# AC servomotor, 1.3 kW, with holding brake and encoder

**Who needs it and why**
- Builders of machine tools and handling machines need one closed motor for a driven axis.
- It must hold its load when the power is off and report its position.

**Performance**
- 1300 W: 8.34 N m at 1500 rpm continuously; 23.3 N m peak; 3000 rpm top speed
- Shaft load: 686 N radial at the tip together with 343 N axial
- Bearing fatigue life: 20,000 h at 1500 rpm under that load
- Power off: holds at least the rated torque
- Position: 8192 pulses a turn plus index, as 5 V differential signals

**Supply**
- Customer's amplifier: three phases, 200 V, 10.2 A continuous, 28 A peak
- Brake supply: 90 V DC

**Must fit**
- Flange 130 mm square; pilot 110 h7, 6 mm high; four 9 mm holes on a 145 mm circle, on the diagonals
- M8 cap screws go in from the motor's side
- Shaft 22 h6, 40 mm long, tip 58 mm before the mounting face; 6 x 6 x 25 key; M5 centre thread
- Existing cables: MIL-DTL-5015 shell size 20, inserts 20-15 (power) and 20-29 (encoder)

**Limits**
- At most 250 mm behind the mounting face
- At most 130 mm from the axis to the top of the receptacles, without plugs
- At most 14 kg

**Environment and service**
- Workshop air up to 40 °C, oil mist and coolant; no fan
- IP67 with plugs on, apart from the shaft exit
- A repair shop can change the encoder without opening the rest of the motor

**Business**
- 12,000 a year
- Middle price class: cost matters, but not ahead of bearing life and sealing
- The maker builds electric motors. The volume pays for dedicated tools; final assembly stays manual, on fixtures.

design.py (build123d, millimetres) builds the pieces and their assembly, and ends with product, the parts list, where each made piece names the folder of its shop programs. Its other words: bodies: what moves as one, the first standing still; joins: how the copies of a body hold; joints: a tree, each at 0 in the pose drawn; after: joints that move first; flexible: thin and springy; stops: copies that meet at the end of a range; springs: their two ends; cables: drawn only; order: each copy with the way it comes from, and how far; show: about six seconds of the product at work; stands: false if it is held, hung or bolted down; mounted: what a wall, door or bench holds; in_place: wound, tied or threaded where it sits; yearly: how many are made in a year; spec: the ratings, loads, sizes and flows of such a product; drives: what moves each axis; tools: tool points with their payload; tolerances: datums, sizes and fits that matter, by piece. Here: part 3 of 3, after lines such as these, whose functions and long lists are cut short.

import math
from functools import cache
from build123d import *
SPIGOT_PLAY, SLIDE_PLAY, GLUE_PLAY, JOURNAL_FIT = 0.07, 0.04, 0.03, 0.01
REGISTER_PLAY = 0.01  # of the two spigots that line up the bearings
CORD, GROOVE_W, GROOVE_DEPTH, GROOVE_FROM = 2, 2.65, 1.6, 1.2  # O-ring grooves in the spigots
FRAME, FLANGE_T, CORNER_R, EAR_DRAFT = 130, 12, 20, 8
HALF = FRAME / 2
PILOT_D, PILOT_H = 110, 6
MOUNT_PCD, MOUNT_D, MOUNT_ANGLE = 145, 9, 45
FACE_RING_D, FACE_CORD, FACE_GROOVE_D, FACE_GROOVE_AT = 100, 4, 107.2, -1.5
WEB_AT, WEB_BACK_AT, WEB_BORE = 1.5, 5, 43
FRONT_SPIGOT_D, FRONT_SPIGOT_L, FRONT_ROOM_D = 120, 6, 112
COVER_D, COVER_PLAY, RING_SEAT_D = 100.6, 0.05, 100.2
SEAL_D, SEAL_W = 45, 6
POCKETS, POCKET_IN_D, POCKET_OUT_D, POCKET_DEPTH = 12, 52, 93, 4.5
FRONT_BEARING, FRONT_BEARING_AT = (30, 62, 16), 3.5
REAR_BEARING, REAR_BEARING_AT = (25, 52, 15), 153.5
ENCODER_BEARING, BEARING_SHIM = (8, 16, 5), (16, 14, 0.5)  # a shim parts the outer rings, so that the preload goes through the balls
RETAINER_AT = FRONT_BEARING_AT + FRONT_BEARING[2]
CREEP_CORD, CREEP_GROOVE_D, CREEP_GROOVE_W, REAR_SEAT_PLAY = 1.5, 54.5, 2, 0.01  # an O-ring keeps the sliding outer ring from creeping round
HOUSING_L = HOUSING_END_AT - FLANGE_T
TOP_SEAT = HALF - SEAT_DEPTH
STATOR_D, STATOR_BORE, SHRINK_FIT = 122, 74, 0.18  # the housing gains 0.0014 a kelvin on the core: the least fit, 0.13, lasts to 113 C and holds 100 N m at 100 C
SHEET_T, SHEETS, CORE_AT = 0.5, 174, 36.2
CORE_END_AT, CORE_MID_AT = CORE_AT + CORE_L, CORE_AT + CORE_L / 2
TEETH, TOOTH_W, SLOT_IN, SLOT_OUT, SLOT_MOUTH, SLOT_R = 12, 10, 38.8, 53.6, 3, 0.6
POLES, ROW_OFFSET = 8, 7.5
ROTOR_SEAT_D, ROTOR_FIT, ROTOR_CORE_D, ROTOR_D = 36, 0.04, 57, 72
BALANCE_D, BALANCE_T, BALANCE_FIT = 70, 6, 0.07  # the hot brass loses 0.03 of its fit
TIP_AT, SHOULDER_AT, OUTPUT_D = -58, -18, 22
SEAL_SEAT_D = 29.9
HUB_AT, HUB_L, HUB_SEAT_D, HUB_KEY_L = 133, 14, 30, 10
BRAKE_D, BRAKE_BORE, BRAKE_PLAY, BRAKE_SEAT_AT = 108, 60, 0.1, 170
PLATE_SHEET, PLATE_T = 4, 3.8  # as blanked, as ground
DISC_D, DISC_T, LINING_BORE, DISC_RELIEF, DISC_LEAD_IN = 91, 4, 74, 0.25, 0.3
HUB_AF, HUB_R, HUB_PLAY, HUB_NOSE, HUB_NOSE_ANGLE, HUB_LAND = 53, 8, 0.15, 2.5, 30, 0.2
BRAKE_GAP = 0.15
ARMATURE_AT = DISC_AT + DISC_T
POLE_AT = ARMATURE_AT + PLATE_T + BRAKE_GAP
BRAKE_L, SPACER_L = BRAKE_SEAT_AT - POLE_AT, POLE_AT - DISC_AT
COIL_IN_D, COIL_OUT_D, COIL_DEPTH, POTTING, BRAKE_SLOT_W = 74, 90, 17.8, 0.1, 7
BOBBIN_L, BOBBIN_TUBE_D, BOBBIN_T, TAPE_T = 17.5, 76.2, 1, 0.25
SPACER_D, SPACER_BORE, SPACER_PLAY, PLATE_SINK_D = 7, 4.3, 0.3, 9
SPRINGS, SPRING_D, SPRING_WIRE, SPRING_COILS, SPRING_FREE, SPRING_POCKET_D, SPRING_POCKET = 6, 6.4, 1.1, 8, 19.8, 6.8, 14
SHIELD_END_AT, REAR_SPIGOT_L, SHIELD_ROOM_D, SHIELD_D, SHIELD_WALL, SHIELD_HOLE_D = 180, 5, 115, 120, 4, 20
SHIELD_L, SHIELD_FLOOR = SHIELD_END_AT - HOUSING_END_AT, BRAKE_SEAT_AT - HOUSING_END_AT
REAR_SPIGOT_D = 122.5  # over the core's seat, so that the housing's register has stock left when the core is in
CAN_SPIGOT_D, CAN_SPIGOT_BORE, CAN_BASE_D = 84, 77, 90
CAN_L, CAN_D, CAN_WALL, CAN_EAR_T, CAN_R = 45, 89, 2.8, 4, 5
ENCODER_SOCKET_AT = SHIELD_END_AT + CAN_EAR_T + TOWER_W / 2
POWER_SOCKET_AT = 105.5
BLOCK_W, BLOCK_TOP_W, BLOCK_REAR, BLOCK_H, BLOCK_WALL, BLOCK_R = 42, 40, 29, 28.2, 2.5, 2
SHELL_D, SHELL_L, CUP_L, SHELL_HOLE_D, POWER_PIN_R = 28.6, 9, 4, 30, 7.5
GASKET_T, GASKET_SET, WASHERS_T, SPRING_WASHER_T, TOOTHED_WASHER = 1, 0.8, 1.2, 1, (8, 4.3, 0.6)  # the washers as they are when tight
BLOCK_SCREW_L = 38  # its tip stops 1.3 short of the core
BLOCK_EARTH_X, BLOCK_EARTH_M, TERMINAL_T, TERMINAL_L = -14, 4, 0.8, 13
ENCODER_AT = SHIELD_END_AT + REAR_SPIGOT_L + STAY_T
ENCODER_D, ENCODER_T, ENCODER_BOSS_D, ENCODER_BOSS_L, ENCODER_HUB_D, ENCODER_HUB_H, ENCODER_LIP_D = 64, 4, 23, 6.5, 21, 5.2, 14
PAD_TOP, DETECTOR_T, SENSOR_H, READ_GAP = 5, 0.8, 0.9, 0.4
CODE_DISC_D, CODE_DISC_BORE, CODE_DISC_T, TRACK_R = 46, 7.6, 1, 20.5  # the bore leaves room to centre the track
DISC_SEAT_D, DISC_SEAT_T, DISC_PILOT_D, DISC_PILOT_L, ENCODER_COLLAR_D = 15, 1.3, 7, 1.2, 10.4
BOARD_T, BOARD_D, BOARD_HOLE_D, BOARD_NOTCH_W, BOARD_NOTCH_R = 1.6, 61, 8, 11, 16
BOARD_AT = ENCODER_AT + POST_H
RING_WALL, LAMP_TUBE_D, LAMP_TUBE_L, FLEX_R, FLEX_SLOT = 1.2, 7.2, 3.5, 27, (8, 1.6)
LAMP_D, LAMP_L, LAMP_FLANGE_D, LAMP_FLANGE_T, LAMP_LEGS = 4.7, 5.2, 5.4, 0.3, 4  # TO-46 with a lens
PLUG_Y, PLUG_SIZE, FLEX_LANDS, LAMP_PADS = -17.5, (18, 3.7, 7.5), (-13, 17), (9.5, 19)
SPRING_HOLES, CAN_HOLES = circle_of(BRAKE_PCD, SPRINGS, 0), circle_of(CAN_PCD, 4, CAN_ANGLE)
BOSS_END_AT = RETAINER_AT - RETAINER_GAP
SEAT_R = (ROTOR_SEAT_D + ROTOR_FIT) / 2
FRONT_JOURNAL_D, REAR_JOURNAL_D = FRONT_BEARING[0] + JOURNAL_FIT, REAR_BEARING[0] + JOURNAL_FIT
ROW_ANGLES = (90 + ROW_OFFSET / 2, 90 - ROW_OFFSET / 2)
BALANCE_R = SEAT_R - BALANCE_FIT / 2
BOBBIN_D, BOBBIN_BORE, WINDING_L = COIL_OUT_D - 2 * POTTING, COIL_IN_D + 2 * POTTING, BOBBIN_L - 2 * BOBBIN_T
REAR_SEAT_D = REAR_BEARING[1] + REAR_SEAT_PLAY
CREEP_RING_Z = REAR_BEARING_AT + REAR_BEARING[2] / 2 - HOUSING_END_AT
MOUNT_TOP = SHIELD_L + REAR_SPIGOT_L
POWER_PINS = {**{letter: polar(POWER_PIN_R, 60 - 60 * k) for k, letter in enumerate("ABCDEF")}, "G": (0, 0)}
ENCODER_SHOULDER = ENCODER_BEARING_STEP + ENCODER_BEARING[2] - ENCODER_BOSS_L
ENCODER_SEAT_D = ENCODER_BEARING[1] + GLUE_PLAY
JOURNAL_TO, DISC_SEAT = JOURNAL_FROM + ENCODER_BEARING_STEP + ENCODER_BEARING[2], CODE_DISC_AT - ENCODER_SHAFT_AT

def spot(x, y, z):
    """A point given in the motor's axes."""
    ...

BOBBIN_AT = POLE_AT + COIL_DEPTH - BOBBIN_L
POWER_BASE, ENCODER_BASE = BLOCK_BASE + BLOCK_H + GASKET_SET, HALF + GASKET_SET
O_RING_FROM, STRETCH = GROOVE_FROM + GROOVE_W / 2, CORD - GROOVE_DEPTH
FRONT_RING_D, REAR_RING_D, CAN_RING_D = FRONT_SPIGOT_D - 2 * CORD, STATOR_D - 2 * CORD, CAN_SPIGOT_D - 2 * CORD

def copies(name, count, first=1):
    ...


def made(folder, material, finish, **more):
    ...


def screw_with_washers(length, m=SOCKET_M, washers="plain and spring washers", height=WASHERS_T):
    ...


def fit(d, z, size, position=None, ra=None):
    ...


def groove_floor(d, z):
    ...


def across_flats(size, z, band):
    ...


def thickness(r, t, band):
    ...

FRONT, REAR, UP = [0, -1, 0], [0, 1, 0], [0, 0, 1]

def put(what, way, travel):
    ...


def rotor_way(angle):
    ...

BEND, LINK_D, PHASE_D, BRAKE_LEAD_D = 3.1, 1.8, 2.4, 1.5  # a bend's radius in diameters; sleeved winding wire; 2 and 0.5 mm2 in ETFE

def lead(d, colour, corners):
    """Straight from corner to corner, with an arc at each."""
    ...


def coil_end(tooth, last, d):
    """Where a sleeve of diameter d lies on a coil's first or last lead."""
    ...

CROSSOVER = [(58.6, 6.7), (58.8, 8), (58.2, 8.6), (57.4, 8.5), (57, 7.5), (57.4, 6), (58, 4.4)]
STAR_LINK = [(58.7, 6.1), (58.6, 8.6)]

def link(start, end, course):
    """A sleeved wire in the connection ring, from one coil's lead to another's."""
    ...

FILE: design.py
def cup(pin):
    x, y = POWER_PINS[pin]
    return Vector(x, POWER_BASE - SHELL_L - CUP_L, POWER_SOCKET_AT - y)


def power_lead(d, colour, start, in_ring, in_block, pin, rise):
    """in_ring: corners with z from the core's end; in_block: those of its loop of slack, from the housing's top under the receptacle. It rises into its solder cup."""
    return lead(d, colour, [*start, *[(x, y, CORE_END_AT + z) for x, y, z in in_ring], *[(x, HALF + y, POWER_SOCKET_AT + z) for x, y, z in in_block], cup(pin) - (0, rise, 0), cup(pin)])


def from_brake(x):
    """Off the coil and out through the slot in the outer pole."""
    return [(x, y, BOBBIN_AT + BOBBIN_L / 2) for y in (BOBBIN_D / 2 - TAPE_T, BRAKE_D / 2 + 1.3)]


STATOR_SHEETS, ROTOR_SHEETS, MAGNETS = copies("Stator lamination", SHEETS), copies("Rotor lamination", SHEETS), copies("Rotor magnet", 2 * POLES)
LINERS, INSULATORS, COILS = copies("Slot liner", TEETH), copies("Tooth insulator", 2 * TEETH), copies("Stator coil", TEETH)
BOARD_TOP = BOARD_AT + BOARD_T
PLUG_TOP = BOARD_TOP + PLUG_SIZE[2]
HARNESS_AT, LAMP_TIP = PLUG_TOP + 12.5, BOARD_TOP + LAMP_FLANGE_T + LAMP_LEGS

product = {
    "name": "AC servomotor 1.3 kW with brake and encoder",
    "yearly": 12000,
    "pieces": {
        "Housing": made("housing", "aluminium 6063-T6", "black paint"),
        "Front flange": made("front_flange", "aluminium A380", "aluminium"),
        "Front cover": made("front_cover", "aluminium A380", "aluminium"),
        "Bearing retainer": made("bearing_retainer", "sintered steel", "steel"),
        "Rating label": made("rating_label", "PET", "white plastic"),
        "Stator lamination": made("stator_lamination", "electrical steel M400-50A", "steel"),
        "Slot liner": made("slot_liner", "PET", "#e8e2c8 plastic", flexible=True),
        "Tooth insulator": made("tooth_insulator", "PPS-GF40", "#d8cf8a plastic"),
        "Stator coil": made("stator_coil", "copper", "copper", flexible=True),  # enamelled, class F; it bends only until the resin sets
        "Connection ring": made("connection_ring", "PPS-GF40", "#d8cf8a plastic"),
        "Shaft": made("shaft", "steel C45", "steel"),
        "Balance ring": made("balance_ring", "brass C360", "brass"),
        "Rotor lamination": made("rotor_lamination", "electrical steel M400-50A", "steel"),
        "Brake hub": made("brake_hub", "sintered steel", "steel"),
        "Friction disc": made("friction_disc", "bakelite", "#6b4f35 plastic"),
        "Brake plate": made("brake_plate", "mild steel S235", "steel"),
        "Brake armature": made("brake_armature", "mild steel S235", "steel"),
        "Brake body": made("brake_body", "sintered steel", "steel"),  # sintered soft iron
        "Coil bobbin": made("coil_bobbin", "PPS-GF40", "#d8cf8a plastic"),
        "Brake spring": made("brake_spring", "spring steel", "steel"),
        "Brake spacer": made("brake_spacer", "sintered steel", "steel"),
        "Rear shield": made("rear_shield", "aluminium A380", "black paint"),
        "Spring plate": made("spring_plate", "stainless spring steel 301", "stainless steel"),
        "Encoder housing": made("encoder_housing", "aluminium A380", "aluminium"),
        "Encoder shaft": made("encoder_shaft", "stainless steel 303", "stainless steel"),
        "Detector board": made("detector_board", "FR4", "green plastic"),
        "Dust ring": made("dust_ring", "PBT-GF30", "black plastic"),
        "Encoder main board": made("main_board", "FR4", "green plastic"),
        "Encoder cover": made("encoder_cover", "aluminium A380", "black paint"),
        "Power block": made("power_block", "aluminium A380", "black paint"),
        "Block gasket": made("block_gasket", "rubber NBR", "black rubber"),
        "Receptacle gasket": made("receptacle_gasket", "rubber NBR", "black rubber"),
        "Rotor magnet": {"bought": "NdFeB N42SH arc magnet 22 x 7 x 43.2, nickel plated", "material": "NdFeB", "finish": "nickel", "grams": 40.2},
        "Rotor wrap": {"bought": "glass-fibre banding tape in epoxy, class F", "material": "glass-fibre epoxy", "finish": "#cfcab0 plastic", "grams": 55},  # drawn as wound and cured
        "Brake coil": {"bought": "enamelled copper wire 0.16 mm, class H, for a coil of 90 V DC 12 W", "material": "copper", "finish": "copper", "grams": 141},  # drawn as wound
        "Coil tape": {"bought": "glass-cloth insulating tape 16 mm, class F, 2.5 kV", "material": "glass-fibre epoxy", "finish": "#cfcab0 plastic", "grams": 2},  # two turns, drawn as wound
        "Front bearing outer ring": {"bought": "deep-groove ball bearing 6206-2RS C3 30x62x16", "material": "bearing steel", "finish": "steel", "grams": 135},
        "Front bearing inner ring": {"bought": "deep-groove ball bearing 6206-2RS C3 30x62x16", "material": "bearing steel", "finish": "steel", "grams": 65},
        "Rear bearing outer ring": {"bought": "BEARING 6205"},  # sealed, 2RS, clearance C3
        "Rear bearing inner ring": {"bought": "BEARING 6205"},
        "Encoder bearing outer ring": {"bought": "BEARING 688"},
        "Encoder bearing inner ring": {"bought": "BEARING 688"},
        "Bearing shim": {"bought": "precision shim ring 14x16x0.5", "material": "steel", "finish": "steel"},
        "Wave washer": {"bought": "wave spring washer 44x51x0.5 for a 6205 bearing, four waves, 2.7 high, 120 N at 1.5", "material": "spring steel", "finish": "blackened steel", "flexible": True},
        "Encoder wave washer": {"bought": "wave spring washer 8.2x10.4x0.15", "material": "spring steel", "finish": "blackened steel", "flexible": True},
        "Circlip": {"bought": "circlip DIN 471 30x1.5", "material": "spring steel", "finish": "blackened steel", "flexible": True},
        "Encoder clip": {"bought": "DIN6799 6"},
        "Hub key": {"bought": "parallel key DIN 6885 A 6x6x10", "material": "steel C45", "finish": "steel"},
        "Shaft seal": {"bought": "radial shaft seal 30x45x6 NBR", "material": "rubber NBR", "finish": "black rubber", "grams": 9},
        "Face O-ring": {"bought": f"ORING {FACE_RING_D}x{FACE_CORD}", "material": "rubber NBR", "finish": "black rubber"},
        "Flange O-ring": {"bought": f"ORING {FRONT_RING_D}x{CORD}", "material": "rubber NBR", "finish": "black rubber"},
        "Shield O-ring": {"bought": f"ORING {REAR_RING_D}x{CORD}", "material": "rubber NBR", "finish": "black rubber"},
        "Cover O-ring": {"bought": f"ORING {CAN_RING_D}x{CORD}", "material": "rubber NBR", "finish": "black rubber"},
        "Bearing O-ring": {"bought": f"ORING {REAR_BEARING[1]}x{CREEP_CORD}", "material": "rubber FKM", "finish": "black rubber"},
        "Code disc": {"bought": "glass encoder disc 46 mm, 2048 lines, index and U, V, W tracks for 8 poles", "material": "glass", "finish": "clear"},
        "Encoder lamp": {"bought": "infrared LED 850 nm, point source with collimating lens, TO-46, 50 mA, 125 C", "material": "glass", "finish": "clear", "grams": 0.3},

        "Encoder plug": {"bought": "Molex Micro-Latch 8-way header 53253-0870 with keyed plug, 2 A, 105 C", "material": "PA6", "finish": "#efe8d4 plastic", "grams": 0.6},
        "Power receptacle": {"bought": "circular connector MS3102A20-15P, 7 pins, 23 A 500 V", "material": "aluminium", "finish": "#23261f paint", "grams": 48},
        "Encoder receptacle": {"bought": "circular connector MS3102A20-29P, 17 pins, 13 A", "material": "aluminium", "finish": "#23261f paint", "grams": 46},
        "Bonded seal": {"bought": "bonded seal M5, 5.7x9x1, steel with an NBR lip", "material": "steel", "finish": "zinc steel"},
        "Earth terminal": {"bought": "crimp ring terminal M4 for 2 mm2", "material": "copper", "finish": "tin"},
        "Earth washer": {"bought": "toothed lock washer DIN 6798 A 4.3", "material": "spring steel", "finish": "zinc steel"},  # drawn without its teeth
        "Flange screw": {"bought": "ISO4762 M6x20", "finish": "blackened steel"},
        "Shield screw, thread lock": {"bought": "ISO4762 M6x35", "finish": "blackened steel"},
        "Cover screw, thread lock": {"bought": "ISO4762 M5x20", "finish": "blackened steel"},
        "Brake screw, thread lock": {"bought": "ISO4762 M4x12", "finish": "blackened steel"},
        "Encoder cover screw, thread lock": {"bought": "ISO4762 M4x10", "finish": "blackened steel"},
        "Brake plate screw, thread lock": {"bought": "ISO10642 M4x20", "finish": "blackened steel"},
        "Taper screw, thread lock": {"bought": "ISO4762 M3x30"},
        "Detector screw, thread lock": {"bought": "ISO7045 M2x5"},
        "Board screw, thread lock": {"bought": "ISO7045 M2.5x6"},
        "Earth screw": screw_with_washers(6, BLOCK_EARTH_M, "spring washer", SPRING_WASHER_T),
        "Frame earth screw": screw_with_washers(6),
        "Encoder screw": screw_with_washers(6),
        "Spring plate screw, thread lock": screw_with_washers(6),
        "Receptacle screw": screw_with_washers(10),
        "Block screw, thread lock": screw_with_washers(BLOCK_SCREW_L),  # the thread lock also seals their through holes in the housing
    },
    "bodies": {
        "frame": ["Housing-1"],
        # The friction disc also slides 0.1 along its hub when the brake lets go
        "rotor": ["Shaft-1", "Hub key-1", *copies("Balance ring", 2), *ROTOR_SHEETS, *MAGNETS, "Rotor wrap-1", *copies("Circlip", 2), "Brake hub-1", "Friction disc-1",
                  "Front bearing inner ring-1", "Rear bearing inner ring-1", "Encoder shaft-1", *copies("Encoder bearing inner ring", 2), "Encoder wave washer-1", "Encoder clip-1",
                  "Code disc-1", "Taper screw, thread lock-1"],
        "armature": ["Brake armature-1"],
    },
    "joins": [
        *[[a, b, "glue"] for stack in (STATOR_SHEETS, ROTOR_SHEETS) for a, b in zip(stack, stack[1:])],  # bonding varnish
        *[[sheet, "Housing-1", "press"] for sheet in STATOR_SHEETS],
        *[[sheet, "Shaft-1", "press"] for sheet in ROTOR_SHEETS],
        *[[liner_copy, STATOR_SHEETS[SHEETS // 2], "glue"] for liner_copy in LINERS],  # impregnating resin
        *[[cap, STATOR_SHEETS[0 if k < TEETH else -1], "glue"] for k, cap in enumerate(INSULATORS)],
        *[[COILS[k % TEETH], cap, "glue"] for k, cap in enumerate(INSULATORS)],
        *[["Connection ring-1", cap, "glue"] for cap in INSULATORS[TEETH:]],
        *[[COILS[k], LINERS[k - side], "glue"] for k in range(TEETH) for side in (0, 1)],
        *[[copy, ROTOR_SHEETS[SHEETS // 4 + k // POLES * SHEETS // 2], "glue"] for k, copy in enumerate(MAGNETS)],
        *[["Rotor wrap-1", copy, "glue"] for copy in MAGNETS],
        *[[copy, "Shaft-1", "press"] for copy in ("Balance ring-1", "Balance ring-2", "Front bearing inner ring-1", "Rear bearing inner ring-1", "Hub key-1")],
        *[[f"Encoder bearing outer ring-{k}", "Encoder housing-1", "glue"] for k in (1, 2)],
        ["Shaft seal-1", "Front cover-1", "press"], ["Rating label-1", "Housing-1", "glue"],
        ["Coil bobbin-1", "Brake body-1", "glue"], ["Brake coil-1", "Coil bobbin-1", "glue"], ["Coil tape-1", "Brake coil-1", "glue"],  # potted in epoxy
        ["Face O-ring-1", "Front cover-1", "press"],  # squeezed between the cover and the flange's rim
        ["Code disc-1", "Encoder shaft-1", "glue"], ["Dust ring-1", "Encoder housing-1", "glue"], ["Encoder lamp-1", "Dust ring-1", "glue"],
        ["Encoder plug-1", "Encoder main board-1", "solder"],  # only the header is soldered; the plug pulls out of it
    ],
    "joints": [
        {"name": "shaft", "type": "hinge", "on": "frame", "moves": "rotor", "at": spot(0, 0, FRONT_BEARING_AT), "axis": FRONT, "after": {"brake release": BRAKE_GAP}},
        {"name": "brake release", "type": "slide", "on": "frame", "moves": "armature", "at": spot(0, 0, ARMATURE_AT), "axis": REAR, "range": [0, BRAKE_GAP]},
    ],
    "stops": [{"joint": "brake release", "at": 0, "between": ["Brake armature-1", "Friction disc-1"]},
              {"joint": "brake release", "at": BRAKE_GAP, "between": ["Brake armature-1", "Brake body-1"]}],
    "springs": [{"copy": f"Brake spring-{k + 1}", "from": ["frame", spot(*p, POLE_AT + SPRING_POCKET)], "to": ["armature", spot(*p, POLE_AT - BRAKE_GAP)]} for k, p in enumerate(SPRING_HOLES)],
    "drives": [{"joint": "shaft", "by": [STATOR_SHEETS[SHEETS // 2], "Rotor wrap-1"], "rated": 8.34, "peak": 23.3, "speed": 9000, "brake": True}],
    "tools": [{"on": "Shaft-1", "at": spot(0, 0, TIP_AT), "payload_kg": 70}],
    # Supply, all from the cabinet, which holds the amplifier, the fuses, the overload guard and the contactor of the stop circuit:
    #   three phases, 200 V, 10.2 A rated and 28 A peak: power receptacle A, B, C, by 2 mm2 leads to coils 5, 4 and 3, so that U, V, W turn it anticlockwise from the load;
    #   four coils a phase in series, in star
    #   earth: power receptacle D, by a 2 mm2 lead to the ring terminal on the housing's bare seat; the block and the other castings stand on masked, bare faces too
    #   brake, 90 V DC, 0.13 A, from a rectifier with a surge suppressor in the cabinet: power receptacle E and F, by 0.5 mm2 leads to the brake coil; without current the brake closes
    #   each of these six leads runs 57 or more inside the block, so that the receptacle lifts its cups 15 clear of it
    #   encoder, 5 V, 0.2 A: encoder receptacle, by the 8-core harness (5 V, 0 V, and A, B, Z as pairs) to J1 of the main board,
    #   which feeds the lamp by two wires and the detector board by a flat lead; the cable's screen is earthed through the receptacle's shell
    #   for the first 0.2 s after power-up the three pairs carry the pole tracks U, V, W, so the amplifier has torque before the brake opens
    "cables": [
        power_lead(PHASE_D, "red", [coil_end(4, False, PHASE_D)], [(-2.3, 62.1, 4)], [(-1.5, 11.5, 21), (-7, 9.5, 9.5), (-20.5, 10, -4.5), (-4, 6.5, -11)], "A", 4.5),
        power_lead(PHASE_D, "white", [coil_end(3, False, PHASE_D)], [(4.2, 59.2, 4)], [(4, 6.5, 21.5), (-7.5, 12.5, 22), (-12.5, 2, 5), (13, 2, 12.5)], "B", 4),
        power_lead(PHASE_D, "black", [coil_end(2, False, PHASE_D)], [(25.7, 51.4, 4.4), (16.6, 56, 4.2), (7.4, 57.7, 3.7)], [(7.5, 5, 21), (-2, 8.5, 11), (-13, 0.5, -3), (8, 5.5, -12.5)], "C", 6.5),
        power_lead(PHASE_D, "green", [], [], [(BLOCK_EARTH_X + TERMINAL_L, 2.2, 0), (5.5, 2.2, 0), (12, 2, -11.5), (-4.5, 13, -19)], "D", 10),
        power_lead(BRAKE_LEAD_D, "yellow", from_brake(-1.5), [(-0.1, 55.6, 6.1)], [(0, 2.5, 23.5), (4.5, 11, -13), (-5, -1, -13)], "E", 5),
        power_lead(BRAKE_LEAD_D, "yellow", from_brake(1.5), [(2.1, 54.6, 5.7)], [(1.5, 6.5, 24.5), (-1, 5, 15.5), (-22, 16.5, 7)], "F", 8),
        *[link(coil_end(tooth, True, LINK_D), coil_end(tooth + 3, False, LINK_D), CROSSOVER) for tooth in range(2, 11)],
        *[link(coil_end(tooth, True, LINK_D), coil_end(tooth + 1, True, LINK_D), STAR_LINK) for tooth in (11, 12)],
        lead(4, "grey", [(0, PLUG_Y, PLUG_TOP), *[(*p, HARNESS_AT) for p in ((0, PLUG_Y), (32, PLUG_Y), (32, 8), (0, 8), (0, 36.5))],  # with slack to lift the cover and unplug
                         (0, 43.8, ENCODER_SOCKET_AT), (0, ENCODER_BASE - SHELL_L - CUP_L, ENCODER_SOCKET_AT)]),
        lead(0.3, "orange", [(0, FLEX_R, ENCODER_AT + PAD_TOP + DETECTOR_T), (0, FLEX_R, BOARD_TOP + 4), (FLEX_LANDS[0], FLEX_R - 4, BOARD_TOP + 4), (*FLEX_LANDS, BOARD_TOP)]),
        *[lead(0.8, colour, [(side * 1.27, TRACK_R, LAMP_TIP), (side * 1.27, TRACK_R, LAMP_TIP + rise), *[(LAMP_PADS[0], LAMP_PADS[1] + side * 1.27, z) for z in (LAMP_TIP + rise, BOARD_TOP)]])
          for side, colour, rise in ((1, "red", 3), (-1, "blue", 4.5))],
    ],
    "order": [
        {"put": ["Housing-1"]},
        {"group": "stator", "steps": [  # each phase is wound in one length; its sleeved crossovers, the star point and the three leads are laid in the ring, and all is impregnated
            {"put": STATOR_SHEETS[:1]}, *[put(sheet, REAR, 2) for sheet in STATOR_SHEETS[1:]],
            put(LINERS, REAR, 90), put(INSULATORS[:TEETH], FRONT, 10), put(INSULATORS[TEETH:], REAR, 10), put("Connection ring-1", REAR, 15), {"put": COILS, "in_place": "wound"}]},
        put("@stator", REAR, 120),  # into the housing at 160 C; when that is cold, its registers and end faces are turned true to the core's bore
        put("Earth washer-1", UP, 10), put("Earth terminal-1", UP, 10), put("Earth screw-1", UP, 10), put("Block gasket-1", UP, 10),
        {"group": "rotor", "steps": [
            {"put": ["Shaft-1"]}, put("Balance ring-1", REAR, 150),
            {"group": "rotor core", "steps": [{"put": ROTOR_SHEETS[:1]}, *[put(sheet, REAR, 2) for sheet in ROTOR_SHEETS[1:]]]}, put("@rotor core", REAR, 145),
            *[put(copy, rotor_way(ROW_ANGLES[k // POLES] + 360 * k / POLES), 15) for k, copy in enumerate(MAGNETS)], put("Balance ring-2", REAR, 55), {"put": ["Rotor wrap-1"], "in_place": "wound"},
            put("Hub key-1", rotor_way(90), 15), put("Brake hub-1", REAR, 45), put("Circlip-2", REAR, 30), put(["Rear bearing inner ring-1", "Rear bearing outer ring-1"], REAR, 25),
            put("Bearing retainer-1", FRONT, 90), put(["Front bearing inner ring-1", "Front bearing outer ring-1"], FRONT, 85), put("Circlip-1", FRONT, 70),
            {"group": "flange", "steps": [{"put": ["Front flange-1"]}, put("Flange O-ring-1", REAR, 12)]}, put("@flange", FRONT, 85),
            {"group": "cover", "steps": [{"put": ["Front cover-1"]}, put("Shaft seal-1", FRONT, 10)]}, put("@cover", FRONT, 65),
            put(copies("Bonded seal", 3), FRONT, 10), put(copies("Cover screw, thread lock", 3), FRONT, 35),  # tightened in turn to 2.5 N m, as they spring the retainer onto the bearing
            put("Face O-ring-1", FRONT, 10)]},
        put("@rotor", FRONT, 180), put(copies("Flange screw", 4), FRONT, 30),
        {"group": "rear end", "steps": [
            {"put": ["Rear shield-1"]}, put("Shield O-ring-1", FRONT, 10), put("Wave washer-1", FRONT, 40), put("Bearing O-ring-1", FRONT, 35),  # grease keeps the washer in its seat
            {"group": "brake", "steps": [  # the disc is centred on a mandrel, and the springs then hold it there
                {"put": ["Brake body-1"]},
                {"group": "coil", "steps": [{"put": ["Coil bobbin-1"]}, {"put": ["Brake coil-1"], "in_place": "wound"}, {"put": ["Coil tape-1"], "in_place": "wound"}]}, put("@coil", FRONT, 20),
                put(copies("Brake spring", SPRINGS), FRONT, 20), put(copies("Brake spacer", 3), FRONT, 10),
                put("Brake armature-1", FRONT, 15), put("Friction disc-1", FRONT, 10), put("Brake plate-1", FRONT, 10), put(copies("Brake plate screw, thread lock", 3), FRONT, 25)]},
            put("@brake", FRONT, 40), put(copies("Brake screw, thread lock", 3), REAR, 30)]},
        # Upright, with the brake's leads drawn through the grommet first: the bearing guides the shield, and the shaft is turned until the hub drops into the disc
        put("@rear end", REAR, 45), put(copies("Shield screw, thread lock", 4), REAR, 40),
        put("Power block-1", UP, 20), put("Receptacle gasket-1", UP, 10),
        put("Power receptacle-1", UP, 20), put(copies("Block screw, thread lock", 4), UP, 45),  # soldered and sleeved above the block; the slack then curls into it
        {"group": "encoder", "steps": [
            {"put": ["Encoder housing-1"]}, put(["Encoder bearing inner ring-2", "Encoder bearing outer ring-2"], FRONT, 15), put("Bearing shim-1", FRONT, 10),
            put(["Encoder bearing inner ring-1", "Encoder bearing outer ring-1"], FRONT, 15),
            put("Encoder shaft-1", REAR, 35), put("Encoder wave washer-1", FRONT, 15), put("Encoder clip-1", rotor_way(180), 15),
            put("Detector board-1", REAR, 15), put(copies("Detector screw, thread lock", 2), REAR, 15),  # set to the track's radius in a fixture
            put("Code disc-1", REAR, 10),  # centred under a microscope, to 0.01, before its glue is cured
            put("Dust ring-1", REAR, 15), put("Encoder lamp-1", REAR, 10),
            {"group": "board", "steps": [{"put": ["Encoder main board-1"]}, put("Encoder plug-1", REAR, 10)]}, put("@board", REAR, 15), put(copies("Board screw, thread lock", 3), REAR, 10),
            put("Spring plate-1", FRONT, 20), put(copies("Spring plate screw, thread lock", 2), FRONT, 10)]},
        # Direct current holds the rotor on a pole, and the encoder's shaft is turned to the index before its taper is drawn in; the plate's slots trim the rest
        put("@encoder", REAR, 25), put("Taper screw, thread lock-1", REAR, 40), put(copies("Encoder screw", 2), REAR, 25),
        {"group": "can", "steps": [  # with its ready-made harness, which is plugged in before the cover is shut
            {"put": ["Encoder cover-1"]}, put("Receptacle gasket-2", UP, 10), put("Encoder receptacle-1", UP, 20), put(copies("Receptacle screw", 4), UP, 15)]},
        put("Cover O-ring-1", REAR, 30), put("@can", REAR, 40), put(copies("Encoder cover screw, thread lock", 4), REAR, 20),
        put("Frame earth screw-1", UP, 10), put("Rating label-1", UP, 10),
    ],
    "show": [{"move": {"brake release": BRAKE_GAP}, "seconds": 0.4}, {"move": {"shaft": 90}, "seconds": 0.8}, {"move": {"shaft": 180}, "seconds": 0.8},
             {"move": {"shaft": 1080}, "seconds": 2.2, "steady": True}, {"move": {"shaft": 720}, "seconds": 1.4}, {"move": {"brake release": 0}, "seconds": 0.4}],
    "tolerances": {
        "Front flange": {"general": "ISO 2768-mK", "datums": [[HALF - 5, 0, 0], [PILOT_D / 2, 0, -PILOT_H / 2]], "features": [
            fit(PILOT_D, -PILOT_H / 2, "h7"), fit(FRONT_BEARING[1], FRONT_BEARING_AT + 8, "H6", 0.03, 0.8), fit(FRONT_SPIGOT_D - REGISTER_PLAY, FLANGE_T + 5, "js6", 0.03),
            fit(COVER_D, 0, "H7", 0.03), fit(FACE_GROOVE_D, -PILOT_H / 2, "JS9"), groove_floor(FRONT_SPIGOT_D, FLANGE_T + O_RING_FROM),
            *[{"at": [FRONT_BEARING[1] / 2 + r, 0, z], "place": 0.03} for r, z in ((-2, FRONT_BEARING_AT), (2, BOSS_END_AT))]]},
        "Front cover": {"general": "ISO 2768-mK", "datums": [[POCKET_IN_D / 2, 0, WEB_AT], [(COVER_D - COVER_PLAY) / 2, 0, 0]], "features": [
            fit(COVER_D - COVER_PLAY, 0, "js7"), fit(RING_SEAT_D, -PILOT_H / 2, "js9"), fit(SEAL_D, -1, "H8", 0.05)]},
        "Housing": {"general": "ISO 2768-mK", "datums": [[0, HALF - 2, 0], [FRONT_SPIGOT_D / 2, 0, FRONT_SPIGOT_L / 2]], "features": [
            fit(FRONT_SPIGOT_D, FRONT_SPIGOT_L / 2, "H7"), fit(REAR_SPIGOT_D, HOUSING_L - REAR_SPIGOT_L / 2, "H7", 0.04), fit(STATOR_D, HOUSING_L / 2, "JS7", 0.03),
            {"at": [0, HALF - 2, HOUSING_L], "place": 0.05}, {"at": [0, TOP_SEAT, POWER_SOCKET_AT - FLANGE_T], "place": 0.1}]},
        # A new die cuts the drawn size, a worn one more: the shrink fit is 0.13 to 0.28, which puts 95 to 205 MPa in the housing's thinnest walls
        "Stator lamination": {"features": [fit(STATOR_D + SHRINK_FIT, SHEET_T / 2, [-0.03, 0.08])]},
        "Rear shield": {"general": "ISO 2768-mK", "datums": [[0, HALF - 2, 0], [(REAR_SPIGOT_D - REGISTER_PLAY) / 2, 0, 0.7 - REAR_SPIGOT_L]], "features": [
            fit(REAR_SPIGOT_D - REGISTER_PLAY, 0.7 - REAR_SPIGOT_L, "js6"), groove_floor(REAR_SPIGOT_D, -O_RING_FROM),
            *[fit(REAR_SEAT_D, CREEP_RING_Z + side * REAR_BEARING[2] / 4, "JS6", 0.03, 0.8) for side in (-1, 1)], fit(CREEP_GROOVE_D, CREEP_RING_Z, "JS9"), fit(BRAKE_BORE, SHIELD_FLOOR - 4, "js8", 0.05),
            fit(CAN_SPIGOT_D - SPIGOT_PLAY, MOUNT_TOP - 0.7, "js8"), groove_floor(CAN_SPIGOT_D, SHIELD_L + O_RING_FROM)]},
        "Encoder cover": {"general": "ISO 2768-mK", "features": [fit(CAN_SPIGOT_D, O_RING_FROM, "H8")]},
        "Power block": thickness(BLOCK_TOP_W / 2 - 0.5, BLOCK_H, 0.1),
        "Shaft": {"general": "ISO 2768-fH", "datums": [[ROTOR_SEAT_D / 2 - 1, 0, RETAINER_AT], [FRONT_JOURNAL_D / 2, 0, FRONT_BEARING_AT + 8]], "features": [
            fit(OUTPUT_D, SHOULDER_AT - 6, "h6", 0.02, 0.8), fit(SEAL_SEAT_D, -1, "h8", 0.03, 0.4), fit(FRONT_JOURNAL_D, FRONT_BEARING_AT + 8, "js5", ra=0.4),
            fit(REAR_JOURNAL_D, REAR_BEARING_AT + 8, "js5", 0.015, 0.4), fit(2 * SEAT_R, CORE_MID_AT, "js6", 0.02), fit(HUB_SEAT_D, HUB_AT + HUB_L / 2, "h6")]},
        "Balance ring": {"general": "ISO 2768-mK", "features": [fit(2 * BALANCE_R, BALANCE_T / 2, "JS7")]},
        # With the detector board's 0.08 and its sensor's 0.1, these two hold the reading gap to 0.15 to 0.65
        "Encoder housing": {"general": "ISO 2768-mK", "datums": [[ENCODER_BOSS_D, 0, 0], [ENCODER_SEAT_D / 2, 0, 0]], "features": [
            fit(ENCODER_SEAT_D, 0, "JS7", ra=0.8), {"at": [(ENCODER_LIP_D + ENCODER_SEAT_D) / 4, 0, ENCODER_SHOULDER], "place": 0.02}, {"at": [0, TRACK_R, PAD_TOP], "place": 0.03}]},
        "Encoder shaft": {"general": "ISO 2768-fH", "datums": [[ENCODER_COLLAR_D / 2 - 0.5, 0, JOURNAL_TO], [ENCODER_BEARING[0] / 2, 0, JOURNAL_TO - 5]], "features": [
            fit(ENCODER_BEARING[0], JOURNAL_TO - 5, "h6", ra=0.8), {"at": [DISC_SEAT_D / 2 - 1, 0, DISC_SEAT], "place": 0.02}]},
        "Brake body": {"general": "ISO 2768-mK", "features": [fit(BRAKE_BORE + BRAKE_PLAY, BRAKE_L / 2, "JS8")]},
        # The two hexagons leave the braked shaft 0.2 to 1.4 degrees of play
        "Brake hub": {"general": "ISO 2768-mK", "datums": [[-HUB_AF / 2, 0, HUB_L / 2]], "features": [fit(HUB_SEAT_D + SLIDE_PLAY, HUB_L / 2, "JS7"), across_flats(HUB_AF, HUB_L / 2, 0.08)]},
        # These three set the brake's gap to 0.1 to 0.2
        "Friction disc": {"general": "ISO 2768-mK", "datums": [[DISC_D / 2 - 4, 0, 0], [-(HUB_AF + HUB_PLAY) / 2, 0, DISC_T / 2]], "features": [
            {"at": [DISC_D / 2 - 4, 0, DISC_T], "place": 0.025}, across_flats(HUB_AF + HUB_PLAY, DISC_T / 2, 0.03)]},
        "Brake spacer": thickness(SPACER_D / 2 - 0.7, SPACER_L, 0.012),
        "Brake armature": thickness(COIL_IN_D / 2, PLATE_T, 0.012),
    },
    "stands": False,
    "mounted": ["Front flange-1"],
    "spec": {"size": [FRAME, SHIELD_END_AT + CAN_L - TIP_AT, None], "grams": 12000, "volts": 200, "watts": 1300, "rpm": 3000,
             "ip": 67,  # apart from the shaft's lip seal, and with both plugs on
             "mates": [["Front flange-1", f"PCD {MOUNT_PCD}"]],
             "loads": [{"on": "Shaft-1", "newtons": 686, "way": [0, 0, -1], "at": spot(0, 0, TIP_AT)}, {"on": "Shaft-1", "newtons": 343, "way": REAR, "at": spot(0, 0, TIP_AT)},
                       {"joint": "shaft", "newton_metres": 23.3}]},
}
